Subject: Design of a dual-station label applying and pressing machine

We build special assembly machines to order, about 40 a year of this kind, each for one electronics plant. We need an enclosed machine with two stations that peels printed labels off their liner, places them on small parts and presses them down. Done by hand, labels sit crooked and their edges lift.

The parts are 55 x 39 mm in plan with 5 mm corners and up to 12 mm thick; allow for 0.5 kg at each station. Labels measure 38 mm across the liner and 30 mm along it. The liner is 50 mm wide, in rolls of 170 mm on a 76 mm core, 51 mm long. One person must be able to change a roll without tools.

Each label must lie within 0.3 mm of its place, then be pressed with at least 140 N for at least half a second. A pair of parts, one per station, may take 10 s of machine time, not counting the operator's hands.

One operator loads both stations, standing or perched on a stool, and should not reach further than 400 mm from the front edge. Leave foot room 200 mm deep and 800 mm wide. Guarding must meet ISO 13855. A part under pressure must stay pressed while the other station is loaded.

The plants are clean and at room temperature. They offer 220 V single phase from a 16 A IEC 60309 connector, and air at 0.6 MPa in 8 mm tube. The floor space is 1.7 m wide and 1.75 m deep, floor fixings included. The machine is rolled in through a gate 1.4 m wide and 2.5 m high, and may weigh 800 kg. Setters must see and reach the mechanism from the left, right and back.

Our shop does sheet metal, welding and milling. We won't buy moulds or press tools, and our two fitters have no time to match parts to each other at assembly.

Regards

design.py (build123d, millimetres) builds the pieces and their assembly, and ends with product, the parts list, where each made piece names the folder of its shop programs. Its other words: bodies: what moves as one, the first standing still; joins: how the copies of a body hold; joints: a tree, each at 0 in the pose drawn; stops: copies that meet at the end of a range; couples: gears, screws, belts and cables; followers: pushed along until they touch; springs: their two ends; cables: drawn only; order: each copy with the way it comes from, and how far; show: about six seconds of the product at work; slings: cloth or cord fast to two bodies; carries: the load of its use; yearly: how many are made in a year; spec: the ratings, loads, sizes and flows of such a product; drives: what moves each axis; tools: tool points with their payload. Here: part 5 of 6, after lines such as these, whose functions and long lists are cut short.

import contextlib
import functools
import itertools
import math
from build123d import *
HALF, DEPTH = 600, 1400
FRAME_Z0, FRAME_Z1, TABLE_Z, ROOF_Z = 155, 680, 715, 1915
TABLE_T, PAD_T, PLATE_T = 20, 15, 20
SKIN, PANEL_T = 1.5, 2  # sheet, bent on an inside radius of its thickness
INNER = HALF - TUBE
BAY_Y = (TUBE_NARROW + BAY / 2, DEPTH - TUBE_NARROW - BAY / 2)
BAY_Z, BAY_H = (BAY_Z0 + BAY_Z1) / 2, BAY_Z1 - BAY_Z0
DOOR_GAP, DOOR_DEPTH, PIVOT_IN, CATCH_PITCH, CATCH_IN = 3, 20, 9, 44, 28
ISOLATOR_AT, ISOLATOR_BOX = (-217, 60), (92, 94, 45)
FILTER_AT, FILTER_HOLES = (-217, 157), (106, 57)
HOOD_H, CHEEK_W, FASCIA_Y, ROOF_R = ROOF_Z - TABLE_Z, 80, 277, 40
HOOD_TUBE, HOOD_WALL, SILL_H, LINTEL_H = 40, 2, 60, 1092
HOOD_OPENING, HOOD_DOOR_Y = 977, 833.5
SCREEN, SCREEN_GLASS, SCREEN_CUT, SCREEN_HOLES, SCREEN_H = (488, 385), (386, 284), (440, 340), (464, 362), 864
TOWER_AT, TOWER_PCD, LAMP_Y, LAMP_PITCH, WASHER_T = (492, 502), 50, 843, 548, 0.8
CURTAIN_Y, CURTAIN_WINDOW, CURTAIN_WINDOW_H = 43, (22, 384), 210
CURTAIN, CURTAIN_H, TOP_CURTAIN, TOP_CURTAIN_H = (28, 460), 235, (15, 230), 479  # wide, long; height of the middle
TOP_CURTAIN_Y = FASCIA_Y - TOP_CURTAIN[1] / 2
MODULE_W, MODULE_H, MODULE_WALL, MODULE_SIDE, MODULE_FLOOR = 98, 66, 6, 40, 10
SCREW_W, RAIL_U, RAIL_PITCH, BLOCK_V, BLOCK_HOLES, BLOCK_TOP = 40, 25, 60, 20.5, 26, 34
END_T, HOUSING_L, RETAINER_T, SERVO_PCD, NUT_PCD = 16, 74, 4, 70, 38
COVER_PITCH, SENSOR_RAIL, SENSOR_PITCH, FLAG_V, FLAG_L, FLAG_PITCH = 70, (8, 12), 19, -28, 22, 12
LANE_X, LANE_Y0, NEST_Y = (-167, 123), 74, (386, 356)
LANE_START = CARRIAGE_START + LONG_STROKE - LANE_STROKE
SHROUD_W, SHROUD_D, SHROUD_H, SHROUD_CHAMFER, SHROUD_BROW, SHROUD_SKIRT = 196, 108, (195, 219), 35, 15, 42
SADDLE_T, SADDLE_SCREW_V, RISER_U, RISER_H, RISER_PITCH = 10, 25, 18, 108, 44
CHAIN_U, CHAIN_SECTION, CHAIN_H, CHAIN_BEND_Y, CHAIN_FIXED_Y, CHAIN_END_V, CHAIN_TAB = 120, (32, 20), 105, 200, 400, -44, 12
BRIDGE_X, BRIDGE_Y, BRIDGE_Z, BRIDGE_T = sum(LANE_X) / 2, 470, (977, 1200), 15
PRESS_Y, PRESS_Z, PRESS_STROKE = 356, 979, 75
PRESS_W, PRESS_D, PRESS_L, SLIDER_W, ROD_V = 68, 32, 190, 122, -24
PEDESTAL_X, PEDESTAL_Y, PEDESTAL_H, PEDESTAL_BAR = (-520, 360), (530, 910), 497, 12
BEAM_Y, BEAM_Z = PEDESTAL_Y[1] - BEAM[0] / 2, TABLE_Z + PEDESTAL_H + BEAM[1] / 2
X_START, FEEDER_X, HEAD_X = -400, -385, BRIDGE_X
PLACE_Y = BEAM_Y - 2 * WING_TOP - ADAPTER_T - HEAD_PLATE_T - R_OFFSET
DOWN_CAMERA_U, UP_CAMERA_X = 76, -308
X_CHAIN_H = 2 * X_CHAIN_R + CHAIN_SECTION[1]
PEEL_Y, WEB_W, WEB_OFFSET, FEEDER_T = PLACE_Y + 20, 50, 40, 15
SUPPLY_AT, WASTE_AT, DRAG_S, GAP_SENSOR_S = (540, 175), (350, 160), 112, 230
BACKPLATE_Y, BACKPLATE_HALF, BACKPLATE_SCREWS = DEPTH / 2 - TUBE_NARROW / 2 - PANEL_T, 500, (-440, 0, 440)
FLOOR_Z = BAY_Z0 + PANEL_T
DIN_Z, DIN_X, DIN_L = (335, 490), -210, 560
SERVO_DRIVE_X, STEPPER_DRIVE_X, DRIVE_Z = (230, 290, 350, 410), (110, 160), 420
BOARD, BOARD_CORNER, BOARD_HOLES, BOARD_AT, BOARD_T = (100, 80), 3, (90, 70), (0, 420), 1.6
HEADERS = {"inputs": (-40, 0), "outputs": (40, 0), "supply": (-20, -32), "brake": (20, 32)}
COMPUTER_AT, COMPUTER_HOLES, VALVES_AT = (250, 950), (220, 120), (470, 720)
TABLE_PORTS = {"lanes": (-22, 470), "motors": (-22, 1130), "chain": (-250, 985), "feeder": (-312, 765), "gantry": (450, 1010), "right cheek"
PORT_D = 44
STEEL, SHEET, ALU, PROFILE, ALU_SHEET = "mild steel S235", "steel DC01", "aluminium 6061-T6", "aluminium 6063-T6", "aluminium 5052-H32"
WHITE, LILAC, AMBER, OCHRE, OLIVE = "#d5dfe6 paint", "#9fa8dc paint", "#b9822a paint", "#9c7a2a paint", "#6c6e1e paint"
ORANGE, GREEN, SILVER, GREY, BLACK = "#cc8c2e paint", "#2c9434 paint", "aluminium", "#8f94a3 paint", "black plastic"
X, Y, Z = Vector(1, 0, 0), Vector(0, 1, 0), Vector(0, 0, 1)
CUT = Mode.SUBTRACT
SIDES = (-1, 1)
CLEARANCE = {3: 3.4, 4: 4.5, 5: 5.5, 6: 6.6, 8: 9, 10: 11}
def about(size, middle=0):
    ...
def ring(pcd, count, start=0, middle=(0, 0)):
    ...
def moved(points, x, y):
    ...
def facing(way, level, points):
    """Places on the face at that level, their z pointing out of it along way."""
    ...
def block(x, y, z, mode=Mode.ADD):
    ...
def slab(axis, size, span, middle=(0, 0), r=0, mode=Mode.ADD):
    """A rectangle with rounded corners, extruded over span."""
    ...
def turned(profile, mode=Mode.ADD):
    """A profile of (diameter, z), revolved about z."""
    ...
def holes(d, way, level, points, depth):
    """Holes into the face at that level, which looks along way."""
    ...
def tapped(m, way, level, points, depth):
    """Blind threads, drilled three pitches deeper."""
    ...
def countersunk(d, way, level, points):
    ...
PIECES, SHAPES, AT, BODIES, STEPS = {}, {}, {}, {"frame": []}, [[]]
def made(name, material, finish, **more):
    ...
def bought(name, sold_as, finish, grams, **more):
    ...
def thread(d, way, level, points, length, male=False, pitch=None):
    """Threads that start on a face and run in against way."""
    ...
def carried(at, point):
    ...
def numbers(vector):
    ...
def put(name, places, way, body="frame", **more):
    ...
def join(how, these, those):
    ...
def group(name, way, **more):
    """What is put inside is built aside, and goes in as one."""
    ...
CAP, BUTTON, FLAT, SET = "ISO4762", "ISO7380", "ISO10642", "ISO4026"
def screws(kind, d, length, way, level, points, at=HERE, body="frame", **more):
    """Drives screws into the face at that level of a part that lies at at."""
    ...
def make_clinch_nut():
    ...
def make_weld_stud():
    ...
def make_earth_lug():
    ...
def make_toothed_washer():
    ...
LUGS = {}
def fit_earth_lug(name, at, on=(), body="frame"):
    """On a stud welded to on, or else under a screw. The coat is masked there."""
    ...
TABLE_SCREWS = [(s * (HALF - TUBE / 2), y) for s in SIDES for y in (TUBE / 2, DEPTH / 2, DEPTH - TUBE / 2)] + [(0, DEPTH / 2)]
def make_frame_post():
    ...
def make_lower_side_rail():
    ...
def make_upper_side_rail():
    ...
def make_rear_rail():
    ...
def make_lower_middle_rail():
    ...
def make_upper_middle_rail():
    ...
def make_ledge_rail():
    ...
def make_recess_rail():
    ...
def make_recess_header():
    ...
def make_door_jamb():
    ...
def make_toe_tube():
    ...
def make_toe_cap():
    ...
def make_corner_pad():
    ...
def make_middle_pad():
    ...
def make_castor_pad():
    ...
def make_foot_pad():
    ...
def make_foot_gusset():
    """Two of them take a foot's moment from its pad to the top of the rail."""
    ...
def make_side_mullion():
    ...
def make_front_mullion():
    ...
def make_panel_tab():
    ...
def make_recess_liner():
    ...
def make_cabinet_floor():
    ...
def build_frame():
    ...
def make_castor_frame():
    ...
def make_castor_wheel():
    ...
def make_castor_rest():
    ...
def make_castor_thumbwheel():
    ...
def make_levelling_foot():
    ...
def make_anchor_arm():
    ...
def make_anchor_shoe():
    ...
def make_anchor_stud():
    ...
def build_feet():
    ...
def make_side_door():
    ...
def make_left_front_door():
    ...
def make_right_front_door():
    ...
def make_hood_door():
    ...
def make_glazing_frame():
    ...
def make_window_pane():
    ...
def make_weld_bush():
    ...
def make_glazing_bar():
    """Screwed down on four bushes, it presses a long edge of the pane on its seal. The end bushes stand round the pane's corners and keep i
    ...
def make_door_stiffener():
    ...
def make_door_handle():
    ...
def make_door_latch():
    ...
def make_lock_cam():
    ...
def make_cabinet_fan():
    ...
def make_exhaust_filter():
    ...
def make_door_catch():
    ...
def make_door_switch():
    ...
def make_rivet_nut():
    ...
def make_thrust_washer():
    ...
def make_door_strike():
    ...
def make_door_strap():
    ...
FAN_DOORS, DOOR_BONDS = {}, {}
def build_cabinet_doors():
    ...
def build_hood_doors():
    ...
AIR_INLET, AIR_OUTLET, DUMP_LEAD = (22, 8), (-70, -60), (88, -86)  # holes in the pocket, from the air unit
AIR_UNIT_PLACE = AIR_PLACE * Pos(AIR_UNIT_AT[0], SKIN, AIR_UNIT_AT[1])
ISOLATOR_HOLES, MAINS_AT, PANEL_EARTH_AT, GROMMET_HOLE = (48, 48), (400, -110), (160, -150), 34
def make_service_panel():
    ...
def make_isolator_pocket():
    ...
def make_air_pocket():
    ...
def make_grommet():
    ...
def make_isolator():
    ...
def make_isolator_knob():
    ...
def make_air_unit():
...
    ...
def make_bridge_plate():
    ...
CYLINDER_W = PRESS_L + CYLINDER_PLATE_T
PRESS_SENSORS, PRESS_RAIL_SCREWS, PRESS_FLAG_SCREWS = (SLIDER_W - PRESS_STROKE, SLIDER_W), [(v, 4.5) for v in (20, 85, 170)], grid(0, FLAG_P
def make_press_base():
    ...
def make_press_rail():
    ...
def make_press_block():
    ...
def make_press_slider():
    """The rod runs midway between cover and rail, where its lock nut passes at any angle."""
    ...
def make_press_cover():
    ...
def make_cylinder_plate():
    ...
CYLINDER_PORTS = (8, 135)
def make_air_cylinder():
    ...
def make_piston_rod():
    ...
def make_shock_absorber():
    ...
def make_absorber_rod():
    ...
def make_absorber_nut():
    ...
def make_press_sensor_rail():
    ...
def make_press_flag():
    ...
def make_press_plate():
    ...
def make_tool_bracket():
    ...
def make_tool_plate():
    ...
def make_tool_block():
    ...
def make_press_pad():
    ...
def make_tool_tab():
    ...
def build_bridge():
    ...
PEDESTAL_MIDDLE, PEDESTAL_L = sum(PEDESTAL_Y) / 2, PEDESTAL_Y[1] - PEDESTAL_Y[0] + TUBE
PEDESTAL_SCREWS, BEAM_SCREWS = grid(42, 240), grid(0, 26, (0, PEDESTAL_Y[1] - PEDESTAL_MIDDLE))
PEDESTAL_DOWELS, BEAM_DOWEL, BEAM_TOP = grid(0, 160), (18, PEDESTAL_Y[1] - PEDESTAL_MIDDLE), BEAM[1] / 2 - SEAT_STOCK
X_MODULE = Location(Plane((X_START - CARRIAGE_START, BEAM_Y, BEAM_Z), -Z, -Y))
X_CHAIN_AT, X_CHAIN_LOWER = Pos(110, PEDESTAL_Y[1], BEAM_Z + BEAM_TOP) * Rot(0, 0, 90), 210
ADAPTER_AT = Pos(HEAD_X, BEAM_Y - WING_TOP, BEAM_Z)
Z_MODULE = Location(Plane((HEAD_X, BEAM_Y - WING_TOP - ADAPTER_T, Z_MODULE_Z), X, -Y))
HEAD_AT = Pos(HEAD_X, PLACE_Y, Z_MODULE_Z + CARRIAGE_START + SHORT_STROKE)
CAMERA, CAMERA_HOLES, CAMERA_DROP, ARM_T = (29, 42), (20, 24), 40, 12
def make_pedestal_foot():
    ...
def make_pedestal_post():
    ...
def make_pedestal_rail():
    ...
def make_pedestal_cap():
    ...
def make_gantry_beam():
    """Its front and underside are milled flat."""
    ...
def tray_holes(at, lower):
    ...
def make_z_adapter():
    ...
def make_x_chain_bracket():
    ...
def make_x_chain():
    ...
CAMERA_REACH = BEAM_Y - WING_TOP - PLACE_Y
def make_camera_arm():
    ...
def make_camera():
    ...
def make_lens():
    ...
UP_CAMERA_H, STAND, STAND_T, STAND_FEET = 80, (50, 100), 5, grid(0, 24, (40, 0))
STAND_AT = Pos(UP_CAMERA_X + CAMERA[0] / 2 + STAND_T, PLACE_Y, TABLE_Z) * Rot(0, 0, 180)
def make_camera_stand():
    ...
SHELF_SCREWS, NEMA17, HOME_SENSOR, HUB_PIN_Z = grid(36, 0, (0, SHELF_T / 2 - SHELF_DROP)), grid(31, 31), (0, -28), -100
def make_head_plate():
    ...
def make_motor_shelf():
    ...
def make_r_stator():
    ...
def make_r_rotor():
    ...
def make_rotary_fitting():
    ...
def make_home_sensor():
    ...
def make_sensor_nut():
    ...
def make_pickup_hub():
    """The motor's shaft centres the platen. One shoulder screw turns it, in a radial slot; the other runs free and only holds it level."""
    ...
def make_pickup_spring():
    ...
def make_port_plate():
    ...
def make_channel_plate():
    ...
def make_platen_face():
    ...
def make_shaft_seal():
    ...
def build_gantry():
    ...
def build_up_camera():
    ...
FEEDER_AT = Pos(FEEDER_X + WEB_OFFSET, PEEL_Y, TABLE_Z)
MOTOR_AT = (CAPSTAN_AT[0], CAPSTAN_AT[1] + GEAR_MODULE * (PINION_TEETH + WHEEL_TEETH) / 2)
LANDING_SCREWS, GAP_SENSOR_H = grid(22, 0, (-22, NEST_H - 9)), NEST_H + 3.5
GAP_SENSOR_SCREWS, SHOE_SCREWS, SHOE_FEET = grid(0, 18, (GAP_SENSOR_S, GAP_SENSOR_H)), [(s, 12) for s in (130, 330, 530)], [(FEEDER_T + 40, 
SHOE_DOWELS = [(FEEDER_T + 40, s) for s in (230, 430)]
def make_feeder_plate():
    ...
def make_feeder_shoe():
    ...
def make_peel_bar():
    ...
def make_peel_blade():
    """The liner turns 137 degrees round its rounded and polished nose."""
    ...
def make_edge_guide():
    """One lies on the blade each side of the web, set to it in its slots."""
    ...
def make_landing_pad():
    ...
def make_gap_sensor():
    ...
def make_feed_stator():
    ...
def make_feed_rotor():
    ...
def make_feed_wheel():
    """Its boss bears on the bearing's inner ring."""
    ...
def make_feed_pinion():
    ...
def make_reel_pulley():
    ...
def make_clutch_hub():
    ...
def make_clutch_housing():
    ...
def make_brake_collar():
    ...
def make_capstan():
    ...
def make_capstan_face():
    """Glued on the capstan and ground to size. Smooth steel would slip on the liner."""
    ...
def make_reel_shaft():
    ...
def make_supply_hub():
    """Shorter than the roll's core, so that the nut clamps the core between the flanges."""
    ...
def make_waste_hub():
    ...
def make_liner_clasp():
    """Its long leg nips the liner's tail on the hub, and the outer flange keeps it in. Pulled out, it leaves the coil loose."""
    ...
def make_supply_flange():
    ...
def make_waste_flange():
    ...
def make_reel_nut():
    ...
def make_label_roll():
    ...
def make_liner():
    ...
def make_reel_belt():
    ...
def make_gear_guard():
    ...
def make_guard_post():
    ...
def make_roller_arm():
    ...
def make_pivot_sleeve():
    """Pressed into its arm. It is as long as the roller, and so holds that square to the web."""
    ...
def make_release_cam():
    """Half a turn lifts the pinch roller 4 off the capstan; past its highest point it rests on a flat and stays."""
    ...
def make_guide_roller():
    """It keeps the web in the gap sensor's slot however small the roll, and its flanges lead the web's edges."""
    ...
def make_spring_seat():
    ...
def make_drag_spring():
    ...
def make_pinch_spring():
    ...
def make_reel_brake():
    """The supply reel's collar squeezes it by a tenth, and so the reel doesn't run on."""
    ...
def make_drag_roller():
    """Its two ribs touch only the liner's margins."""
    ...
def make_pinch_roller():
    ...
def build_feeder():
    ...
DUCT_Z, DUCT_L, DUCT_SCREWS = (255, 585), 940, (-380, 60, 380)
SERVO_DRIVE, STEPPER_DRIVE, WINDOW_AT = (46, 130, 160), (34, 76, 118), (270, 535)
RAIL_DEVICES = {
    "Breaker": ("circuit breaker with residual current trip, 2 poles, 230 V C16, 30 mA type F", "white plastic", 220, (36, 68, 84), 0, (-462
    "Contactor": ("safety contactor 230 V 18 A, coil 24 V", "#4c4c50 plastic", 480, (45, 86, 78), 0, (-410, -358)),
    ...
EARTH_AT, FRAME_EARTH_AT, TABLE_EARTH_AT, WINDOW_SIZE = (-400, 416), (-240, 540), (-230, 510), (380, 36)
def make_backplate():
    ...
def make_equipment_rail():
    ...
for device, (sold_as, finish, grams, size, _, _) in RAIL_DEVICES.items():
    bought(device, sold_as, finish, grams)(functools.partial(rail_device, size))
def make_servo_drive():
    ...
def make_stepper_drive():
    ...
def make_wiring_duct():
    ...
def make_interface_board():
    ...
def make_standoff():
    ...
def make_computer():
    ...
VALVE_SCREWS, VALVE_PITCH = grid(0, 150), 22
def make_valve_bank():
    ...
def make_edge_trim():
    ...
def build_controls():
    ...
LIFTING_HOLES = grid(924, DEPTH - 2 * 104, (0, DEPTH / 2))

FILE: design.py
@made("Table", STEEL, AMBER)
def make_table():
    """Ground on both sides. The coat is masked under the lanes, pedestals, columns and feeder."""
    pins = [*[p for x in LANE_X for p in moved(mount_dowels(LONG), x, LANE_Y0)], *[p for x in PEDESTAL_X for p in moved(PEDESTAL_DOWELS, x, PEDESTAL_MIDDLE)],
            *[p for at in COLUMN_AT for p in moved(COLUMN_DOWELS, at.position.X, BRIDGE_Y)], *moved(SHOE_DOWELS, FEEDER_X + WEB_OFFSET, PEEL_Y)]
    threads = {
        4: [p for x, s in zip(LANE_X, (1, -1)) for p in tray_holes(Pos(x + s * CHAIN_U, CHAIN_BEND_Y), CHAIN_FIXED_Y - CHAIN_BEND_Y) + moved(mount_holes(LONG), x, LANE_Y0)] + moved(COVER_FEET, BRIDGE_X, 0),
        5: [tuple(carried(STAND_AT, p))[:2] for p in STAND_FEET] + moved(VALVE_SCREWS, *VALVES_AT),
        8: HOOD_SCREWS + moved(SHOE_FEET, FEEDER_X + WEB_OFFSET, PEEL_Y) + [p for at in COLUMN_AT for p in moved(COLUMN_FOOT_SCREWS, at.position.X, BRIDGE_Y)],
        10: [p for x in PEDESTAL_X for p in moved(PEDESTAL_SCREWS, x, PEDESTAL_MIDDLE)],
        20: LIFTING_HOLES,
    }
    with BuildPart() as table:
        slab(Z, (2 * HALF, DEPTH), (-TABLE_T, 0), (0, DEPTH / 2), 1)
        holes(CLEARANCE[10], Z, 0, TABLE_SCREWS, TABLE_T)
        countersunk(22.4, Z, 0, TABLE_SCREWS)
        holes(PORT_D, Z, 0, TABLE_PORTS.values(), TABLE_T)
        tapped(6, -Z, -TABLE_T, HANGER_SCREWS, 11)
        tapped(4, -Z, -TABLE_T, [TABLE_EARTH_AT], 9)
        holes(6, Z, 0, pins, TABLE_T)
        for m, points in threads.items():
            holes(m, Z, 0, points, TABLE_T)
    return table.part


@bought("Thread plug", "screw plug M20, for the lifting eyes' holes", "#d8d4c8 plastic", 5, threads=thread(20, Z, 0, [(0, 0)], 10, male=True))
def make_thread_plug():
    with BuildPart() as plug:
        turned([(0, -10), (20, -10), (20, 0), (36, 0), (34, 2), (0, 2)])
    return plug.part


@bought("Cable bush", "snap-in cable bush for a 44 mm hole", BLACK, 8, material="PA6")
def make_cable_bush():
    with BuildPart() as bush:
        barb = [(PORT_D - 3, -TABLE_T - 3), (PORT_D - 1, -TABLE_T - 3), (PORT_D + 1.2, -TABLE_T), (PORT_D - 0.2, -TABLE_T)]
        turned([*barb, (PORT_D - 0.2, 0), (PORT_D + 6, 0), (PORT_D + 6, 2), (PORT_D - 3, 2)])
        with Locations(*[Rot(0, 0, 45 * k) for k in range(4)]):
            block(about(PORT_D + 4), about(2), (-TABLE_T - 3, -6), CUT)
    return bush.part


def build_table():
    with group("table", Z):
        table = put("Table", Pos(0, 0, TABLE_Z), Z)
        fit_earth_lug("table", facing(-Z, TABLE_Z - TABLE_T, [TABLE_EARTH_AT])[0])
    screws(FLAT, 10, 30, Z, TABLE_Z, TABLE_SCREWS)
    put("Thread plug", facing(Z, TABLE_Z, LIFTING_HOLES), Z)
    join("snap", put("Cable bush", facing(Z, TABLE_Z, TABLE_PORTS.values()), Z), table)
    put("Valve bank", Pos(*VALVES_AT, TABLE_Z), Z)
    screws(CAP, 5, 35, Z, TABLE_Z + 22, moved(VALVE_SCREWS, *VALVES_AT))


# ================================================================ Cables and hoses
CABLES = []
MAINS, MOTOR, ENCODER, SIGNAL, LOW_VOLTS, EARTH, HOSE = (f"{colour} plastic" for colour in ("#1c1c1e", "#d06a14", "#2c8c3c", "#3c3c42", "#2848a8", "#a8c020", "#14202c"))
PLUS, MINUS = "red plastic", "black plastic"
BEND = 4  # diameters
GATE_X, COMPUTER_FACE = (BACKPLATE_HALF + INNER) / 2, COMPUTER_AT[1] - 85
# Each cable takes the next free place in a table port, a duct or the X chain
PORT_PLACES = {port: itertools.cycle(ring(31, 9, 10, at) + ring(12, 4, 0, at)) for port, at in TABLE_PORTS.items()}
DUCT_PLACES = [itertools.cycle([(BACKPLATE_Y - depth, z + s * lift) for lift in (6, 1, -4, 11) for depth in (44, 38, 32, 26, 20)]) for z, s in zip(DUCT_Z, SIDES)]
CHAIN_PLACES = iter([(-3, 13), (4, 13), (-10, 12.5), (10.5, 12.5), *[(u, 6.5) for u in (-11, -6, -2, 2, 6, 10)]])


def cable(d, finish, *stations):
    """Straight runs between corners, with round bends; a corner's fourth number is its radius. After a body's name the corners move with that body.
    Ties and adhesive mounts relieve each cable every 200; they are left out"""
    points, body = [], "frame"
    for station in stations:
        if isinstance(station, str):
            body = station
        else:
            x, y, z, radius = (*station, BEND * d)[:4]
            points.append((body, Vector(x, y, z), radius))
    runs = [b[1] - a[1] for a, b in zip(points, points[1:])]
    through = [(*points[0][:2], runs[0])]
    for k, ((body, corner, radius), before, after) in enumerate(zip(points[1:], runs, runs[1:])):
        room = min(before.length / (2 if k else 1), after.length / (2 if k < len(runs) - 2 else 1)) - 0.5
        reach = min(radius * math.tan(math.radians(before.get_angle(after)) / 2), room)
        through += [(body, corner - before.normalized() * reach, before), (body, corner + after.normalized() * reach, after)] if reach > 0.2 else [(body, corner, after)]
    through.append((*points[-1][:2], runs[-1]))
    CABLES.append({"d": d, "finish": finish, "through": [[body, numbers(point), numbers(way.normalized())] for body, point, way in through]})


def corners(start, *moves):
    """Each move is an axis and the coordinate that it runs to."""
    found = [Vector(start)]
    for axis, level in moves:
        found.append(found[-1] + axis * (level - found[-1].dot(axis)))
    return found


def onward(found, *moves):
    return [*found[:-1], *corners(found[-1], *moves)]


def placed(at, found):
    return [carried(at, p) for p in found]


def over(found, place):
    """Level runs on to stand over a place: along y and then x, or straight if it is near."""
    (x, y, z), (to_x, to_y) = found[-1], place
    return [*found, *([Vector(x, to_y, z)] if min(abs(to_x - x), abs(to_y - y)) > 55 else []), Vector(to_x, to_y, z)]


def down(d, finish, above, port, below):
    """From a unit above the table, through a bushed port, to the cabinet. Both lists of corners start at their terminals."""
    place = next(PORT_PLACES[port])
    cable(d, finish, *over(above, place), *over(below, place)[::-1])


def terminal(device, x, side, y=BACKPLATE_Y - 30):
    """On the upper (1) or lower (-1) face of a unit on the backplate."""
    if device in RAIL_DEVICES:
        size, row = RAIL_DEVICES[device][3:5]
        return Vector(x, y, DIN_Z[row] + side * size[2] / 2)
    return Vector(x, y, DRIVE_Z + side * (SERVO_DRIVE if device == "Servo drive" else STEPPER_DRIVE)[2] / 2)


def to_duct(end, duct, place):
    """end: a unit and the x of a slot in the duct, or the board and one of its headers."""
    y, z = place
    if end[0] != "board":
        return corners(terminal(*end, SIDES[duct], y), (Z, z))
    u, w = HEADERS[end[1]]
    return corners((BOARD_AT[0] + u, BACKPLATE_Y - 20, BOARD_AT[1] + w), (Y, BACKPLATE_Y - 85), (Z, z), (Y, y))


def link(d, finish, duct, one, other):
    """Two units joined along the lower (0) or upper (1) duct."""
    place = next(DUCT_PLACES[duct])
    cable(d, finish, *to_duct(one, duct, place), *to_duct(other, duct, place)[::-1])


def ducted(end, side, duct=1):
    """From a terminal along a duct, and out at its left (-1) or right (1) end."""
    place = next(DUCT_PLACES[duct])
    return onward(to_duct(end, duct, place), (X, side * (GATE_X + 0.8 * (place[0] - BACKPLATE_Y + 32))))


def feed(d, finish, above, port, end, duct=1):
    x, y = TABLE_PORTS[port]
    below = ducted(end, SIDES[x > 0], duct)
    down(d, finish, above, port, onward(below, (Y, y - 100)) if port == "gantry" else below)


def from_drive(x, size, signal, y):
    """From a drive's power or signal plug, through the backplate's window as far as y."""
    s, front = SIDES[signal], BACKPLATE_Y - size[1] - 10 + 2 * signal
    return corners((x + 3 + 13 * s, front, DRIVE_Z + 20 * s), (Y, front - 32), (Z, WINDOW_AT[1] + 8 * s), (Y, y))


def servo_plugs(at, length, servo):
    """The motor and encoder plugs of a module, each with a corner in front of it."""
    return [placed(at, corners((0, length + HOUSING_L + v, SCREW_W + w), (Z, SCREW_W + out))) for v, w, out in ((30, 42, 80), (SERVOS[servo][2] - 11, 40, 68))]


def sensor_leads(at, half, places, end):
    """The leads of a row of fork sensors, along their rail as far as end."""
    u = -half - SENSOR_RAIL[0] / 2
    return [placed(at, [(u - 6, v + 6, w), (u - 6, v + 10, w), (u, v + 21, w), (u, end, w)]) for v, w in zip(places[::-1], (14, 17, 20))]


def in_chain(at, place, height=CHAIN_H):
    """The two corners of a chain's bend, from the moving end on; the second stands still."""
    u, low = place[0], PANEL_T + place[1]
    radius = height / 2 - place[1]
    return [(*carried(at, (u, -radius, low + 2 * radius)), radius), "frame", (*carried(at, (u, -radius, low)), radius)]


def valve_port(station, side, level):
    return corners((VALVES_AT[0] + 15 * side, VALVES_AT[1] + VALVE_PITCH * station, TABLE_Z + 70), (Z, level))


def lay_mains():
    switch_y, switch_z, filter_z = BAY_Y[1] - ISOLATOR_AT[0], BAY_Z + ISOLATOR_AT[1], BAY_Z + FILTER_AT[1]
    switch_x, filter_x = PANEL_T + ISOLATOR_BOX[2] + 58 - HALF, PANEL_T + 46 - HALF
    cable(8, MAINS, *corners((-MAINS_AT[0], DEPTH - 24, BAY_Z + MAINS_AT[1]), (Y, switch_y), (Z, switch_z - 16), (X, switch_x)))
    cable(8, MAINS, *corners((switch_x, switch_y + 20, switch_z + 16), (X, switch_x + 50), (Z, filter_z), (X, filter_x)))
    cable(8, MAINS, *corners((filter_x, switch_y - 40, filter_z), (X, -GATE_X), (Y, 800), (Z, EARTH_AT[1]), (Y, BACKPLATE_Y - 30), (X, -462), (Z, terminal("Breaker", 0, 1).Z)))
    for one, other in ((("Breaker", -460), ("Terminal block", -320)), (("Terminal block", -300), ("Drive breaker", -20)), (("Terminal block", -280), ("Supply breaker", 20)),
                       (("Drive breaker", 0), ("Contactor", -420)), (("Contactor", -400), ("Contactor", -360))):
        link(8, MAINS, 0, one, other)
    for x in (-200, -140):
        link(6, MAINS, 0, ("Supply breaker", 40), ("Power supply", x))
    for x in SERVO_DRIVE_X:
        link(7, MAINS, 0, ("Contactor", -340), ("Servo drive", x - 10))

def lay_earth():
    """A wire each from the inlet, the frame, the panels, the backplate, the table, the hood, the servo drives and the supplies to the earth terminals,
    and from each cabinet door to its rail."""
    upper, lower = (terminal("Terminal block", 0, s).Z for s in (1, -1))
    rear = [corners((13 - MAINS_AT[0], DEPTH - 24, BAY_Z + MAINS_AT[1]), (Y, DEPTH - 60), (Z, FLOOR_Z + 12)),
            corners(LUGS["rear panel"], (X, LUGS["rear panel"].X - 20), (Y, DEPTH - 100), (Z, FLOOR_Z + 17)),
            corners(LUGS["service panel"], (Y, LUGS["service panel"].Y - 20), (X, -470), (Y, 770), (Z, FLOOR_Z + 22))]
    for k, lead in enumerate(rear):
        cable(3, EARTH, *onward(lead, (X, 4 * k - GATE_X), (Y, BACKPLATE_Y - 80), (X, 20 * k - 320), (Z, DUCT_Z[0] + 10), (Y, BACKPLATE_Y - 20), (Z, lower)))
    cable(3, EARTH, *corners(LUGS["frame"], (Y, BACKPLATE_Y - 70), (Z, DUCT_Z[0]), (Y, BACKPLATE_Y - 20), (Z, lower)))
    cable(3, EARTH, *corners(LUGS["backplate"], (X, -340), (Y, BACKPLATE_Y - 26), (X, -310), (Z, upper)))
    cable(3, EARTH, *corners(LUGS["table"], (X, LUGS["table"].X + 20), (Z, 392), (X, -240), (Y, BACKPLATE_Y - 20), (Z, upper)))
    feed(3, EARTH, corners(LUGS["hood"], (Y, LUGS["hood"].Y + 20), (X, 528), (Y, 350)), "right cheek", ("Terminal block", -240), 0)
    for end in (*[("Servo drive", x + 10) for x in SERVO_DRIVE_X], ("Power supply", -180), ("Power supply", -140)):
        link(3, EARTH, 0, ("Terminal block", -260), end)
    for body, outward in DOOR_BONDS.items():
        door, rail = LUGS[body], LUGS[f"{body} rail"]
        top = door + 25 * Z
        over_rail = top + outward * (rail - door).dot(outward)
        cable(3, EARTH, body, door, top, "frame", *corners(over_rail, (Z, rail.Z)), rail)


def lay_cabinet():
    for k, (device, x) in enumerate((("Controller", -340), ("Safety relay", -275), ("Network switch", -225), ("Light controller", -140), ("Safety controller", -110))):
        cable(3, LOW_VOLTS, *corners(terminal("Fuse block", 7 * k - 92, 1, BACKPLATE_Y - 44 + 6 * k), (Z, 418), (X, x), (Z, terminal(device, x, -1).Z)))
    for k, x in enumerate(RAIL_DEVICES["Contactor"][-1]):
        cable(3, LOW_VOLTS, *corners(terminal("Safety relay", 8 * k - 300, -1, BACKPLATE_Y - 50), (Z, 404 + 5 * k), (X, x), (Z, terminal("Contactor", x, 1).Z)))
    steppers = [("Stepper drive", x // 20 * 20) for x in STEPPER_DRIVE_X]
    for x in (-160, -120):
        link(7, LOW_VOLTS, 0, ("Power supply", x), ("Fuse block", -80))
    link(4, LOW_VOLTS, 0, ("Fuse block", -60), ("board", "supply"))
    link(6, LOW_VOLTS, 0, ("Fuse block", -60), ("Contactor", -420))
    link(6, LOW_VOLTS, 0, ("Contactor", -400), ("Contactor", -360))
    for end in steppers:
        link(6, LOW_VOLTS, 0, ("Contactor", -340), end)
    for end in (("board", "inputs"), ("Safety relay", -300), ("Safety controller", -120), ("Network switch", -220), ("Light controller", -140), *steppers, *[("Servo drive", x + 10) for x in SERVO_DRIVE_X]):
        link(4, SIGNAL, 1, ("Controller", -340), end)
    for x in SERVO_DRIVE_X:
        link(3, SIGNAL, 1, ("Safety relay", -280), ("Servo drive", x - 10))
        link(3, SIGNAL, 1, ("Safety controller", -100), ("Servo drive", x - 10))
    link(3, SIGNAL, 1, ("board", "brake"), ("Servo drive", SERVO_DRIVE_X[3] + 10))
    supply, network = ducted(("Fuse block", -40), 1, 0), ducted(("Network switch", -220), 1)
    cable(5, LOW_VOLTS, *onward(supply, (Y, COMPUTER_FACE - 70), (X, COMPUTER_AT[0] - 40), (Y, COMPUTER_FACE)))
    cable(5, SIGNAL, *onward(network, (Y, COMPUTER_FACE - 50), (Z, FLOOR_Z + 30), (X, COMPUTER_AT[0]), (Y, COMPUTER_FACE)))


def lay_lanes():
    wall_u, (port_v, port_w) = SHROUD_W / 2, SHROUD_PORT
    for k, (x, inward) in enumerate(zip(LANE_X, (1, -1))):
        at, body = Pos(x, LANE_Y0, TABLE_Z), ("left shuttle", "right shuttle")[k]
        for signal, plug in enumerate(servo_plugs(at, LONG, "Servo")):
            down(7 - signal, (MOTOR, ENCODER)[signal], plug, "motors", from_drive(SERVO_DRIVE_X[k], SERVO_DRIVE, signal, 900))
        for lead in sensor_leads(at, MODULE_W / 2, sensor_places(LONG, LANE_START), LONG + 200):
            feed(2.5, SIGNAL, [*lead, lead[-1] + (0, 25, 20)], "motors", ("Controller", 20 * k - 460))
        # Vacuum: from the fixture through the shroud's wall, along the chain and under the table to its ejector
        inside, outside = ([Vector(x + inward * p.X, NEST_Y[k] + p.Y, TABLE_Z + p.Z) for p in run] for run in (
            corners((wall_u - 12, port_v, port_w), (X, 45), (Y, 48), (Z, 130), (X, 0), (Y, 0), (Z, SADDLE_TOP + RISER_H - 18)),
            [Vector(u, v, port_w + w) for u, v, w in ((wall_u + 18, port_v, 0), (wall_u + 38, port_v, 0), (wall_u + 38, -12, 0), (CHAIN_U, -32, 2))]))
        cable(4, HOSE, body, *inside)
        chain_at, rise, drop = Pos(x + inward * CHAIN_U, CHAIN_BEND_Y, TABLE_Z), next(PORT_PLACES["lanes"]), next(PORT_PLACES["gantry"])
        fixed_end = carried(chain_at, (0, CHAIN_FIXED_Y - CHAIN_BEND_Y + 20, PANEL_T + 9))
        below = corners((*rise, WINDOW_AT[1] + 5 * k), (X, 125 + 5 * k), (Y, drop[1]), (X, drop[0]))
        cable(4, HOSE, body, *outside, *in_chain(chain_at, (0, 9)), fixed_end, (*rise, TABLE_Z + 20), *below, *over(valve_port(k, -1, 820 + 6 * k), drop)[::-1])
        # Press: two hoses and two sensor leads, behind the bridge's upper edge
        for n, (s, w) in enumerate(zip(SIDES, CYLINDER_PORTS)):
            level = BRIDGE_Z[1] + 40 + 7 * (2 * k + n)
            valve = valve_port(k - 2, s, level)
            cable(6, HOSE, *corners((x - 32, BRIDGE_Y + ROD_V, PRESS_Z + CYLINDER_W + w), (X, x - 64), (Z, level), (Y, BRIDGE_Y + 36), (X, valve[0].X)), *valve[::-1])
        for n, lead in enumerate(sensor_leads(Pos(x, BRIDGE_Y, PRESS_Z) * Rot(90, 0, 0), PRESS_W / 2, PRESS_SENSORS, BRIDGE_Z[1] - PRESS_Z + 20 + 4 * k)):
            feed(2.5, SIGNAL, onward(lead, (Y, BRIDGE_Y + 22), (X, 412 + 3 * (2 * k + n)), (Z, 790)), "gantry", ("Controller", -420))


def lay_gantry():
    port_y = TABLE_PORTS["gantry"][1]
    for signal, plug in enumerate(servo_plugs(X_MODULE, LONG, "Servo")):
        down(7 - signal, (MOTOR, ENCODER)[signal], onward(plug, (Z, BEAM_Z - 70), (Y, port_y - 100)), "gantry", from_drive(SERVO_DRIVE_X[2], SERVO_DRIVE, signal, port_y - 140))
    for lead in sensor_leads(X_MODULE, MODULE_W / 2, sensor_places(LONG), LONG + 130):
        feed(2.5, SIGNAL, onward(lead, (Y, port_y - 70)), "gantry", ("Controller", -400))

    def to_chain(lead):
        """On from a corner in front of the X carriage, along the chain, to a corner above the beam.
        All are PUR chain grades: motor cables rated for a moving bend of 7.5 diameters; encoder, GigE, light and sensor cables and the hose for 10."""
        place = next(CHAIN_PLACES)
        bend = in_chain(X_CHAIN_AT, place, X_CHAIN_H)
        (_, y, high, _), turn = bend[0], HEAD_X - 70 - place[0]
        lead = lead if lead[-1].Z > high else onward(lead, (Z, high + 60))
        return [*onward(lead, (Y, 840), (Z, high)), *corners((turn, 840, high), (Y, y)), *bend, Vector(TABLE_PORTS["chain"][0], y, bend[2][2])]

    def by_x(d, finish, lead, below):
        down(d, finish, to_chain(lead), "chain", below)

    def from_head(*start):
        """A loop in front of the head gives Z its stroke."""
        found = onward(placed(HEAD_AT, start), (Y, PLACE_Y - 120))
        return ["Z", *found, "X", *corners((found[-1].X, PLACE_Y - 120, 1560))]

    for signal, plug in enumerate(servo_plugs(Z_MODULE, SHORT, "Brake servo")):
        by_x(7 - signal, (MOTOR, ENCODER)[signal], ["X", *onward(plug, (X, HEAD_X + 55 + 8 * signal), (Z, 1560))], from_drive(SERVO_DRIVE_X[3], SERVO_DRIVE, signal, 800))
    camera = ADAPTER_AT * Pos(DOWN_CAMERA_U, -CAMERA_REACH, -CAMERA_DROP)
    by_x(6, SIGNAL, ["X", carried(camera, (0, 0, CAMERA[1] / 2))], ducted(("Network switch", -220), -1))
    by_x(5, MOTOR, from_head((0, -27, -47)), from_drive(STEPPER_DRIVE_X[1], STEPPER_DRIVE, 0, 800))
    cable(4, HOSE, *to_chain(from_head((0, 0, -16), (0, 0, 10))), *corners((TABLE_PORTS["chain"][0], 965, 1323), (Z, 1150), (X, valve_port(2, 1, 0)[0].X)), *valve_port(2, 1, 1150)[::-1])
    by_x(3, SIGNAL, ["X", *placed(camera, corners((0, -24, -59), (Z, 40)))], ducted(("Light controller", -160), -1))
    by_x(2.5, SIGNAL, from_head((*HOME_SENSOR, HUB_PIN_Z + 26.5), (*HOME_SENSOR, -60)), ducted(("Controller", -380), -1))
    for lead in sensor_leads(Z_MODULE, MODULE_W / 2, sensor_places(SHORT), 480):
        by_x(2.5, SIGNAL, ["X", *lead], ducted(("Controller", -380), -1))


def lay_feeder():
    motor = corners((-56, MOTOR_AT[0], MOTOR_AT[1]), (X, -85), (Z, 28), (Y, 65))
    down(5, MOTOR, placed(FEEDER_AT, motor), "feeder", from_drive(STEPPER_DRIVE_X[0], STEPPER_DRIVE, 0, 720))
    gap = corners((-6, GAP_SENSOR_S, GAP_SENSOR_H + 14), (Z, 292), (X, 55), (Z, 60))
    feed(3, SIGNAL, placed(FEEDER_AT, gap), "feeder", ("Controller", -360))
    camera = Pos(UP_CAMERA_X, PLACE_Y, TABLE_Z + UP_CAMERA_H)
    feed(6, SIGNAL, placed(camera, corners((0, 0, -CAMERA[1] / 2), (Z, -50))), "feeder", ("Network switch", -220))
    feed(3, SIGNAL, placed(camera, corners((0, 24, 59), (Z, -20))), "feeder", ("Light controller", -160))


def lay_hood():
    behind = FASCIA_Y + SKIN + 40
    stop, reset, run = ("Safety relay", -300), ("Safety relay", -280), ("Controller", -360)
    for (_, x, h), end in zip(FASCIA_BUTTONS, (stop, run, reset, stop)):
        lead = corners((x, behind, TABLE_Z + h), (Y, behind + 25))
        feed(4, SIGNAL, lead, ("left cheek", "right cheek")[x > 0], end)
    video, supply = (corners((x, FASCIA_Y + 45, TABLE_Z + SCREEN_H - drop), (Y, FASCIA_Y + 75), (X, 450)) for x, drop in ((120, 150), (170, 160)))
    socket = corners((COMPUTER_AT[0] + 40, COMPUTER_FACE, FLOOR_Z + 45), (Y, COMPUTER_FACE - 35), (X, GATE_X + 10), (Z, 330))
    down(6, SIGNAL, video, "right cheek", socket)
    feed(4, LOW_VOLTS, supply, "right cheek", ("Fuse block", -40), 0)
    feed(5, SIGNAL, corners((*TOWER_AT, ROOF_Z + 30), (Z, ROOF_Z - 70)), "right cheek", ("Controller", -440))
    feed(4, SIGNAL, corners((290, LAMP_Y, ROOF_Z - 13), (X, 525), (Z, ROOF_Z - 80)), "right cheek", ("Light controller", -180))
    for s, port in zip(SIDES, ("left cheek", "right cheek")):
        feed(4, SIGNAL, corners((s * (HALF - CHEEK_W + 26), CURTAIN_Y + 14, TABLE_Z + 40), (Y, FASCIA_Y - 10)), port, ("Safety controller", -120))
        feed(4, SIGNAL, corners((s * (HALF - CATCH_IN), HOOD_DOOR_Y - 32, TABLE_Z + SILL_H + 7), (Y, 450), (X, s * (INNER - 5)), (Y, 400)), port, ("Safety relay", -280))
    feed(4, SIGNAL, corners((0, DEPTH - CATCH_IN - 8, TABLE_Z + SILL_H + 7), (Y, DEPTH - 100)), "motors", ("Safety relay", -280))


def lay_panels():
    valves, port_y = Vector(VALVES_AT[0], VALVES_AT[1] + 2 * VALVE_PITCH + 9.5, TABLE_Z + 50), TABLE_PORTS["gantry"][1]
    feed(6, SIGNAL, corners(valves + (20, 0, 0), (Y, port_y - 100)), "gantry", ("board", "outputs"))
    feed(4, SIGNAL, corners(valves - (0, 4 * VALVE_PITCH + 19, 0), (Y, 560), (X, 505), (Y, 400)), "right cheek", ("Controller", -360))
    feed(3, SIGNAL, corners(valves + (32, 0, 0), (Y, port_y - 100)), "gantry", ("Safety controller", -100))
    supply = corners((AIR_OUTLET[0], 22, -18), (Z, AIR_OUTLET[1]), (Y, -90))
    down(8, HOSE, corners(valves - (20, 0, 0), (Y, port_y - 100)), "gantry", placed(AIR_UNIT_PLACE, supply))
    dump = placed(AIR_UNIT_PLACE, corners((DUMP_LEAD[0], 22, -10), (Z, DUMP_LEAD[1]), (Y, -50)))
    duct = ducted(("Safety relay", -280), -1)
    cable(4, SIGNAL, *onward(dump, (Y, 850), (Z, duct[-1].Z)), (duct[-1].X, 760, duct[-1].Z), *duct[::-1])
    slot = FRAME_Z1 + PAD_T / 2
    for k, (x, y) in enumerate(START_BUTTONS):
        contact = carried(Pos(0, 0, TABLE_Z) * ON_SLOPE, (x + 15, y, -SKIN - 26))
        place = next(DUCT_PLACES[1])
        cable(4, SIGNAL, *corners(contact, (X, x + 45), (Z, slot), (Y, 400), (Z, place[1])), *onward(to_duct(("Safety controller", -100), 1, place), (X, x + 45))[::-1])
    for (body, (at, width, level)), (k, colour) in itertools.product(FAN_DOORS.items(), enumerate((PLUS, MINUS))):
        # Along the door to its hinge line, where a free length twists
        lead = placed(at, corners((width / 2 - 46, PIVOT_IN + 3 * k, level + 30), (X, PIVOT_IN + 5 + 3 * k), (Z, level + 90), (Y, 45), (X, 130), (Y, 90)))
        side, place = SIDES[lead[-1].X > 0], next(DUCT_PLACES[0])
        gate = side * (485 - 3 * k)
        duct = to_duct(("Fuse block", 20 * k - 60), 0, place)
        cable(2, colour, body, *lead[:2], "frame", *onward(lead[2:], (Z, place[1]), (Y, 500), (X, gate)), *onward(duct, (X, gate))[::-1])


def lay_top_curtain():
    for s, port in zip(SIDES, ("left cheek", "right cheek")):
        plug = (s * (HALF - CHEEK_W + 26), TOP_CURTAIN_Y, TABLE_Z + TOP_CURTAIN_H - TOP_CURTAIN[0] / 2)
        feed(4, SIGNAL, corners(plug, (Z, TABLE_Z + 50), (Y, FASCIA_Y - 10)), port, ("Safety controller", -120))


# ================================================================ Assembly
build_frame()
build_feet()
build_controls()
build_cabinet_doors()
build_table()
build_lane(0)
build_lane(1)
build_chain_cover()
build_up_camera()
build_feeder()
build_gantry()
build_bridge()
build_hood()
build_hood_doors()
build_panels()
build_ledge()
lay_mains()
lay_earth()
lay_cabinet()
lay_lanes()
lay_gantry()
lay_feeder()
lay_hood()
lay_panels()
lay_top_curtain()

if __name__ == "__main__":
    assembly = Compound(children=[
        *[at * make_clinch_nut() for at in AT["Clinch nut"]],  # Clinch nut
        *[at * make_weld_stud() for at in AT["Weld stud"]],  # Weld stud
        *[at * make_earth_lug() for at in AT["Earth lug"]],  # Earth lug
        *[at * make_toothed_washer() for at in AT["Toothed washer"]],  # Toothed washer
        *[at * make_frame_post() for at in AT["Frame post"]],  # Frame post
        *[at * make_lower_side_rail() for at in AT["Lower side rail"]],  # Lower side rail
        *[at * make_upper_side_rail() for at in AT["Upper side rail"]],  # Upper side rail
        *[at * make_rear_rail() for at in AT["Rear rail"]],  # Rear rail
        AT["Lower middle rail"][0] * make_lower_middle_rail(),  # Lower middle rail-1
        AT["Upper middle rail"][0] * make_upper_middle_rail(),  # Upper middle rail-1
        AT["Ledge rail"][0] * make_ledge_rail(),  # Ledge rail-1
        AT["Recess rail"][0] * make_recess_rail(),  # Recess rail-1
        AT["Recess header"][0] * make_recess_header(),  # Recess header-1
        *[at * make_door_jamb() for at in AT["Door jamb"]],  # Door jamb
        *[at * make_toe_tube() for at in AT["Toe tube"]],  # Toe tube
        *[at * make_toe_cap() for at in AT["Toe cap"]],  # Toe cap
        *[at * make_corner_pad() for at in AT["Corner pad"]],  # Corner pad
        *[at * make_middle_pad() for at in AT["Middle pad"]],  # Middle pad
        *[at * make_castor_pad() for at in AT["Castor pad"]],  # Castor pad
        *[at * make_foot_pad() for at in AT["Foot pad"]],  # Foot pad
        *[at * make_foot_gusset() for at in AT["Foot gusset"]],  # Foot gusset
        *[at * make_side_mullion() for at in AT["Side mullion"]],  # Side mullion
        AT["Front mullion"][0] * make_front_mullion(),  # Front mullion-1
        *[at * make_panel_tab() for at in AT["Panel tab"]],  # Panel tab
        *[at * make_recess_liner() for at in AT["Recess liner"]],  # Recess liner
        AT["Cabinet floor"][0] * make_cabinet_floor(),  # Cabinet floor-1
        *[at * make_castor_frame() for at in AT["Castor frame"]],  # Castor frame
        *[at * make_castor_wheel() for at in AT["Castor wheel"]],  # Castor wheel
        *[at * make_castor_rest() for at in AT["Castor rest"]],  # Castor rest
        *[at * make_castor_thumbwheel() for at in AT["Castor thumbwheel"]],  # Castor thumbwheel
        *[at * make_levelling_foot() for at in AT["Levelling foot"]],  # Levelling foot
        *[at * make_anchor_arm() for at in AT["Anchor arm"]],  # Anchor arm
        *[at * make_anchor_shoe() for at in AT["Anchor shoe"]],  # Anchor shoe
        *[at * make_anchor_stud() for at in AT["Anchor stud"]],  # Anchor stud
        *[at * make_side_door() for at in AT["Side door"]],  # Side door
        AT["Left front door"][0] * make_left_front_door(),  # Left front door-1
        AT["Right front door"][0] * make_right_front_door(),  # Right front door-1
        *[at * make_hood_door() for at in AT["Hood door"]],  # Hood door
        *[at * make_glazing_frame() for at in AT["Glazing frame"]],  # Glazing frame
        *[at * make_window_pane() for at in AT["Window pane"]],  # Window pane
        *[at * make_weld_bush() for at in AT["Weld bush"]],  # Weld bush
        *[at * make_glazing_bar() for at in AT["Glazing bar"]],  # Glazing bar
        *[at * make_door_stiffener() for at in AT["Door stiffener"]],  # Door stiffener
        *[at * make_door_handle() for at in AT["Door handle"]],  # Door handle
        *[at * make_door_latch() for at in AT["Door latch"]],  # Door latch
        *[at * make_lock_cam() for at in AT["Lock cam"]],  # Lock cam
        *[at * make_cabinet_fan() for at in AT["Cabinet fan"]],  # Cabinet fan
        *[at * make_exhaust_filter() for at in AT["Exhaust filter"]],  # Exhaust filter
        *[at * make_door_catch() for at in AT["Door catch"]],  # Door catch
        *[at * make_door_switch() for at in AT["Door switch"]],  # Door switch
        *[at * make_rivet_nut() for at in AT["Rivet nut"]],  # Rivet nut
        *[at * make_thrust_washer() for at in AT["Thrust washer"]],  # Thrust washer
        *[at * make_door_strike() for at in AT["Door strike"]],  # Door strike
        *[at * make_door_strap() for at in AT["Door strap"]],  # Door strap
        AT["Service panel"][0] * make_service_panel(),  # Service panel-1
        AT["Isolator pocket"][0] * make_isolator_pocket(),  # Isolator pocket-1
        AT["Air pocket"][0] * make_air_pocket(),  # Air pocket-1
        *[at * make_grommet() for at in AT["Grommet"]],  # Grommet
        AT["Isolator"][0] * make_isolator(),  # Isolator-1
        AT["Isolator knob"][0] * make_isolator_knob(),  # Isolator knob-1
        AT["Air unit"][0] * make_air_unit(),  # Air unit-1
        AT["Regulator knob"][0] * make_regulator_knob(),  # Regulator knob-1
        AT["Pressure switch"][0] * make_pressure_switch(),  # Pressure switch-1
        AT["Pressure gauge"][0] * make_pressure_gauge(),  # Pressure gauge-1
        AT["Air inlet"][0] * make_air_inlet(),  # Air inlet-1
        AT["Line filter"][0] * make_line_filter(),  # Line filter-1
        AT["Rear panel"][0] * make_rear_panel(),  # Rear panel-1
        AT["Mains inlet"][0] * make_mains_inlet(),  # Mains inlet-1
        AT["Ledge"][0] * make_ledge(),  # Ledge-1
        AT["Ledge tray"][0] * make_ledge_tray(),  # Ledge tray-1
        AT["Ledge hanger"][0] * make_ledge_hanger(),  # Ledge hanger-1
        AT["Recess ceiling"][0] * make_recess_ceiling(),  # Recess ceiling-1
        *[at * make_ledge_end() for at in AT["Ledge end"]],  # Ledge end
        AT["Ledge inlay"][0] * make_ledge_inlay(),  # Ledge inlay-1
        *[at * make_start_button() for at in AT["Start button"]],  # Start button
        *[at * make_green_button() for at in AT["Green button"]],  # Green button
        AT["Red button"][0] * make_red_button(),  # Red button-1
        AT["Emergency stop"][0] * make_emergency_stop(),  # Emergency stop-1
        *[at * make_contact_block() for at in AT["Contact block"]],  # Contact block
        AT["Left sill"][0] * make_left_sill(),  # Left sill-1
        AT["Right sill"][0] * make_right_sill(),  # Right sill-1
        AT["Rear sill"][0] * make_rear_sill(),  # Rear sill-1
        AT["Left lintel"][0] * make_left_lintel(),  # Left lintel-1
        AT["Right lintel"][0] * make_right_lintel(),  # Right lintel-1
        AT["Rear lintel"][0] * make_rear_lintel(),  # Rear lintel-1
        *[at * make_hood_post() for at in AT["Hood post"]],  # Hood post
        *[at * make_roof_bow() for at in AT["Roof bow"]],  # Roof bow
        *[at * make_hood_side() for at in AT["Hood side"]],  # Hood side
        *[at * make_cheek_liner() for at in AT["Cheek liner"]],  # Cheek liner
        *[at * make_upper_cheek() for at in AT["Upper cheek"]],  # Upper cheek
        *[at * make_lower_cheek() for at in AT["Lower cheek"]],  # Lower cheek
        AT["Roof"][0] * make_roof(),  # Roof-1
        AT["Hood back"][0] * make_hood_back(),  # Hood back-1
        AT["Fascia"][0] * make_fascia(),  # Fascia-1
        AT["Title strip"][0] * make_title_strip(),  # Title strip-1
        AT["Nameplate"][0] * make_nameplate(),  # Nameplate-1
        *[at * make_legend_plate() for at in AT["Legend plate"]],  # Legend plate
        AT["Screen bezel"][0] * make_screen_bezel(),  # Screen bezel-1
        AT["Screen glass"][0] * make_screen_glass(),  # Screen glass-1
        AT["Tower stem"][0] * make_tower_stem(),  # Tower stem-1
        AT["Tower green lens"][0] * make_tower_green_lens(),  # Tower green lens-1
        AT["Tower red lens"][0] * make_tower_red_lens(),  # Tower red lens-1
        AT["Tower cap"][0] * make_tower_cap(),  # Tower cap-1
        AT["Work lamp"][0] * make_work_lamp(),  # Work lamp-1
        *[at * make_washer() for at in AT["Washer M4"]],  # Washer M4
        *[at * make_light_curtain() for at in AT["Light curtain"]],  # Light curtain
        *[at * make_top_light_curtain() for at in AT["Top light curtain"]],  # Top light curtain
        *[at * make_long_base() for at in AT["Long base"]],  # Long base
        AT["Short base"][0] * make_short_base(),  # Short base-1
        *[at * make_long_cover() for at in AT["Long cover"]],  # Long cover
        AT["Short cover"][0] * make_short_cover(),  # Short cover-1
        *[at * make_long_sensor_rail() for at in AT["Long sensor rail"]],  # Long sensor rail
        AT["Short sensor rail"][0] * make_short_sensor_rail(),  # Short sensor rail-1
        *[at * make_end_block() for at in AT["End block"]],  # End block
        *[at * make_bearing_plug() for at in AT["Bearing plug"]],  # Bearing plug
        *[at * make_drive_housing() for at in AT["Drive housing"]],  # Drive housing
        *[at * make_bearing_retainer() for at in AT["Bearing retainer"]],  # Bearing retainer
        *[at * make_carriage() for at in AT["Carriage"]],  # Carriage
        *[at * make_sensor_flag() for at in AT["Sensor flag"]],  # Sensor flag
        *[at * make_fork_sensor() for at in AT["Fork sensor"]],  # Fork sensor
        *[at * make_bumper() for at in AT["Bumper"]],  # Bumper
        *[at * make_long_bumper() for at in AT["Long bumper"]],  # Long bumper
        *[at * make_bumper_spacer() for at in AT["Bumper spacer"]],  # Bumper spacer
        *[at * make_long_rail() for at in AT["Long rail"]],  # Long rail
        *[at * make_short_rail() for at in AT["Short rail"]],  # Short rail
        *[at * make_guide_block() for at in AT["Guide block"]],  # Guide block
        *[at * SHAPES["Ball screw 16x10"]() for at in AT["Ball screw 16x10"]],  # Ball screw 16x10
        *[at * SHAPES["Ball nut 16x10"]() for at in AT["Ball nut 16x10"]],  # Ball nut 16x10
        AT["Ball screw 16x20"][0] * SHAPES["Ball screw 16x20"](),  # Ball screw 16x20-1
        AT["Ball nut 16x20"][0] * SHAPES["Ball nut 16x20"](),  # Ball nut 16x20-1
        AT["Ball screw 16x5"][0] * SHAPES["Ball screw 16x5"](),  # Ball screw 16x5-1
        AT["Ball nut 16x5"][0] * SHAPES["Ball nut 16x5"](),  # Ball nut 16x5-1
        *[at * make_bearing_nut() for at in AT["Bearing nut"]],  # Bearing nut
        *[at * make_coupling() for at in AT["Coupling"]],  # Coupling
        *[at * SHAPES["Servo stator"]() for at in AT["Servo stator"]],  # Servo stator
        *[at * SHAPES["Servo rotor"]() for at in AT["Servo rotor"]],  # Servo rotor
        AT["Brake servo stator"][0] * SHAPES["Brake servo stator"](),  # Brake servo stator-1
        AT["Brake servo rotor"][0] * SHAPES["Brake servo rotor"](),  # Brake servo rotor-1
        *[at * make_saddle() for at in AT["Saddle"]],  # Saddle
        *[at * make_riser() for at in AT["Riser"]],  # Riser
        *[at * make_fixture_top() for at in AT["Fixture top"]],  # Fixture top
        *[at * make_nest_base() for at in AT["Nest base"]],  # Nest base
        *[at * make_nest_body() for at in AT["Nest body"]],  # Nest body
        *[at * make_nest_shim() for at in AT["Nest shim"]],  # Nest shim
        AT["Left nest plate"][0] * make_left_nest_plate(),  # Left nest plate-1
        AT["Right nest plate"][0] * make_right_nest_plate(),  # Right nest plate-1
        *[at * make_nest_stop() for at in AT["Nest stop"]],  # Nest stop
        *[at * make_air_fitting() for at in AT["Air fitting"]],  # Air fitting
        *[at * make_bulkhead_union() for at in AT["Bulkhead union"]],  # Bulkhead union
        *[at * make_bulkhead_nut() for at in AT["Bulkhead nut"]],  # Bulkhead nut
        AT["Left shroud"][0] * make_left_shroud(),  # Left shroud-1
        AT["Right shroud"][0] * make_right_shroud(),  # Right shroud-1
        AT["Left shroud front"][0] * make_left_shroud_front(),  # Left shroud front-1
        AT["Right shroud front"][0] * make_right_shroud_front(),  # Right shroud front-1
        *[at * make_chain_tray() for at in AT["Chain tray"]],  # Chain tray
        AT["Left chain bracket"][0] * make_left_chain_bracket(),  # Left chain bracket-1
        AT["Right chain bracket"][0] * make_right_chain_bracket(),  # Right chain bracket-1
        AT["Left chain"][0] * make_left_chain(),  # Left chain-1
        AT["Right chain"][0] * make_right_chain(),  # Right chain-1
        AT["Chain cover"][0] * make_chain_cover(),  # Chain cover-1
        *[at * make_column_foot() for at in AT["Column foot"]],  # Column foot
        *[at * make_bridge_column() for at in AT["Bridge column"]],  # Bridge column
        *[at * make_column_gusset() for at in AT["Column gusset"]],  # Column gusset
        AT["Bridge plate"][0] * make_bridge_plate(),  # Bridge plate-1
        *[at * make_press_base() for at in AT["Press base"]],  # Press base
        *[at * make_press_rail() for at in AT["Press rail"]],  # Press rail
        *[at * make_press_block() for at in AT["Press block"]],  # Press block
        *[at * make_press_slider() for at in AT["Press slider"]],  # Press slider
        *[at * make_press_cover() for at in AT["Press cover"]],  # Press cover
        *[at * make_cylinder_plate() for at in AT["Cylinder plate"]],  # Cylinder plate
        *[at * make_air_cylinder() for at in AT["Air cylinder"]],  # Air cylinder
        *[at * make_piston_rod() for at in AT["Piston rod"]],  # Piston rod
        *[at * make_shock_absorber() for at in AT["Shock absorber"]],  # Shock absorber
        *[at * make_absorber_rod() for at in AT["Absorber rod"]],  # Absorber rod
        *[at * make_absorber_nut() for at in AT["Absorber nut"]],  # Absorber nut
        *[at * make_press_sensor_rail() for at in AT["Press sensor rail"]],  # Press sensor rail
        *[at * make_press_flag() for at in AT["Press flag"]],  # Press flag
        *[at * make_press_plate() for at in AT["Press plate"]],  # Press plate
        *[at * make_tool_bracket() for at in AT["Tool bracket"]],  # Tool bracket
        *[at * make_tool_plate() for at in AT["Tool plate"]],  # Tool plate
        *[at * make_tool_block() for at in AT["Tool block"]],  # Tool block
        *[at * make_press_pad() for at in AT["Press pad"]],  # Press pad
        AT["Tool tab"][0] * make_tool_tab(),  # Tool tab-1
        *[at * make_pedestal_foot() for at in AT["Pedestal foot"]],  # Pedestal foot
        *[at * make_pedestal_post() for at in AT["Pedestal post"]],  # Pedestal post
        *[at * make_pedestal_rail() for at in AT["Pedestal rail"]],  # Pedestal rail
        *[at * make_pedestal_cap() for at in AT["Pedestal cap"]],  # Pedestal cap
        AT["Gantry beam"][0] * make_gantry_beam(),  # Gantry beam-1
        AT["Z adapter"][0] * make_z_adapter(),  # Z adapter-1
        AT["X chain bracket"][0] * make_x_chain_bracket(),  # X chain bracket-1
        AT["X chain"][0] * make_x_chain(),  # X chain-1
        AT["Camera arm"][0] * make_camera_arm(),  # Camera arm-1
        *[at * make_camera() for at in AT["Camera"]],  # Camera
        *[at * make_lens() for at in AT["Lens"]],  # Lens
        AT["Camera stand"][0] * make_camera_stand(),  # Camera stand-1
        AT["Head plate"][0] * make_head_plate(),  # Head plate-1
        AT["Motor shelf"][0] * make_motor_shelf(),  # Motor shelf-1
        AT["R stator"][0] * make_r_stator(),  # R stator-1
        AT["R rotor"][0] * make_r_rotor(),  # R rotor-1
        AT["Rotary fitting"][0] * make_rotary_fitting(),  # Rotary fitting-1
        AT["Home sensor"][0] * make_home_sensor(),  # Home sensor-1
        AT["Sensor nut"][0] * make_sensor_nut(),  # Sensor nut-1
        AT["Pickup hub"][0] * make_pickup_hub(),  # Pickup hub-1
        AT["Pickup spring"][0] * make_pickup_spring(),  # Pickup spring-1
        AT["Port plate"][0] * make_port_plate(),  # Port plate-1
        AT["Channel plate"][0] * make_channel_plate(),  # Channel plate-1
        AT["Platen face"][0] * make_platen_face(),  # Platen face-1
        AT["Shaft seal"][0] * make_shaft_seal(),  # Shaft seal-1
        AT["Feeder plate"][0] * make_feeder_plate(),  # Feeder plate-1
        AT["Feeder shoe"][0] * make_feeder_shoe(),  # Feeder shoe-1
        AT["Peel bar"][0] * make_peel_bar(),  # Peel bar-1
        AT["Peel blade"][0] * make_peel_blade(),  # Peel blade-1
        *[at * make_edge_guide() for at in AT["Edge guide"]],  # Edge guide
        AT["Landing pad"][0] * make_landing_pad(),  # Landing pad-1
        AT["Gap sensor"][0] * make_gap_sensor(),  # Gap sensor-1
        AT["Feed stator"][0] * make_feed_stator(),  # Feed stator-1
        AT["Feed rotor"][0] * make_feed_rotor(),  # Feed rotor-1
        AT["Feed wheel"][0] * make_feed_wheel(),  # Feed wheel-1
        AT["Feed pinion"][0] * make_feed_pinion(),  # Feed pinion-1
        AT["Reel pulley"][0] * make_reel_pulley(),  # Reel pulley-1
        AT["Clutch hub"][0] * make_clutch_hub(),  # Clutch hub-1
        AT["Clutch housing"][0] * make_clutch_housing(),  # Clutch housing-1
        AT["Brake collar"][0] * make_brake_collar(),  # Brake collar-1
        AT["Capstan"][0] * make_capstan(),  # Capstan-1
        AT["Capstan face"][0] * make_capstan_face(),  # Capstan face-1
        *[at * make_reel_shaft() for at in AT["Reel shaft"]],  # Reel shaft
        AT["Supply hub"][0] * make_supply_hub(),  # Supply hub-1
        AT["Waste hub"][0] * make_waste_hub(),  # Waste hub-1
        AT["Liner clasp"][0] * make_liner_clasp(),  # Liner clasp-1
        *[at * make_supply_flange() for at in AT["Supply flange"]],  # Supply flange
        *[at * make_waste_flange() for at in AT["Waste flange"]],  # Waste flange
        *[at * make_reel_nut() for at in AT["Reel nut"]],  # Reel nut
        AT["Label roll"][0] * make_label_roll(),  # Label roll-1
        AT["Liner"][0] * make_liner(),  # Liner-1
        AT["Reel belt"][0] * make_reel_belt(),  # Reel belt-1
        AT["Gear guard"][0] * make_gear_guard(),  # Gear guard-1
        *[at * make_guard_post() for at in AT["Guard post"]],  # Guard post
        *[at * make_roller_arm() for at in AT["Roller arm"]],  # Roller arm
        *[at * make_pivot_sleeve() for at in AT["Pivot sleeve"]],  # Pivot sleeve
        AT["Release cam"][0] * make_release_cam(),  # Release cam-1
        AT["Guide roller"][0] * make_guide_roller(),  # Guide roller-1
        *[at * make_spring_seat() for at in AT["Spring seat"]],  # Spring seat
        AT["Drag spring"][0] * make_drag_spring(),  # Drag spring-1
        AT["Pinch spring"][0] * make_pinch_spring(),  # Pinch spring-1
        AT["Reel brake"][0] * make_reel_brake(),  # Reel brake-1
        AT["Drag roller"][0] * make_drag_roller(),  # Drag roller-1
        AT["Pinch roller"][0] * make_pinch_roller(),  # Pinch roller-1
        AT["Backplate"][0] * make_backplate(),  # Backplate-1
        *[at * make_equipment_rail() for at in AT["Equipment rail"]],  # Equipment rail
        AT["Breaker"][0] * SHAPES["Breaker"](),  # Breaker-1
        *[at * SHAPES["Contactor"]() for at in AT["Contactor"]],  # Contactor
        AT["Terminal block"][0] * SHAPES["Terminal block"](),  # Terminal block-1
        *[at * SHAPES["Power supply"]() for at in AT["Power supply"]],  # Power supply
        AT["Fuse block"][0] * SHAPES["Fuse block"](),  # Fuse block-1
        AT["Drive breaker"][0] * SHAPES["Drive breaker"](),  # Drive breaker-1
        AT["Supply breaker"][0] * SHAPES["Supply breaker"](),  # Supply breaker-1
        AT["Controller"][0] * SHAPES["Controller"](),  # Controller-1
        AT["Safety relay"][0] * SHAPES["Safety relay"](),  # Safety relay-1
        AT["Network switch"][0] * SHAPES["Network switch"](),  # Network switch-1
        AT["Light controller"][0] * SHAPES["Light controller"](),  # Light controller-1
        AT["Safety controller"][0] * SHAPES["Safety controller"](),  # Safety controller-1
        *[at * make_servo_drive() for at in AT["Servo drive"]],  # Servo drive
        *[at * make_stepper_drive() for at in AT["Stepper drive"]],  # Stepper drive
        *[at * make_wiring_duct() for at in AT["Wiring duct"]],  # Wiring duct
        AT["Interface board"][0] * make_interface_board(),  # Interface board-1
        *[at * make_standoff() for at in AT["Standoff"]],  # Standoff
        AT["Computer"][0] * make_computer(),  # Computer-1
        AT["Valve bank"][0] * make_valve_bank(),  # Valve bank-1
        AT["Edge trim"][0] * make_edge_trim(),  # Edge trim-1
        AT["Table"][0] * make_table(),  # Table-1
        *[at * make_thread_plug() for at in AT["Thread plug"]],  # Thread plug
        *[at * make_cable_bush() for at in AT["Cable bush"]],  # Cable bush
        *[at * SHAPES["Flush rivet nut M5"]() for at in AT["Flush rivet nut M5"]],  # Flush rivet nut M5
        *[at * SHAPES["Button screw M4x8"]() for at in AT["Button screw M4x8"]],  # Button screw M4x8
        *[at * SHAPES["Flush rivet nut M6"]() for at in AT["Flush rivet nut M6"]],  # Flush rivet nut M6
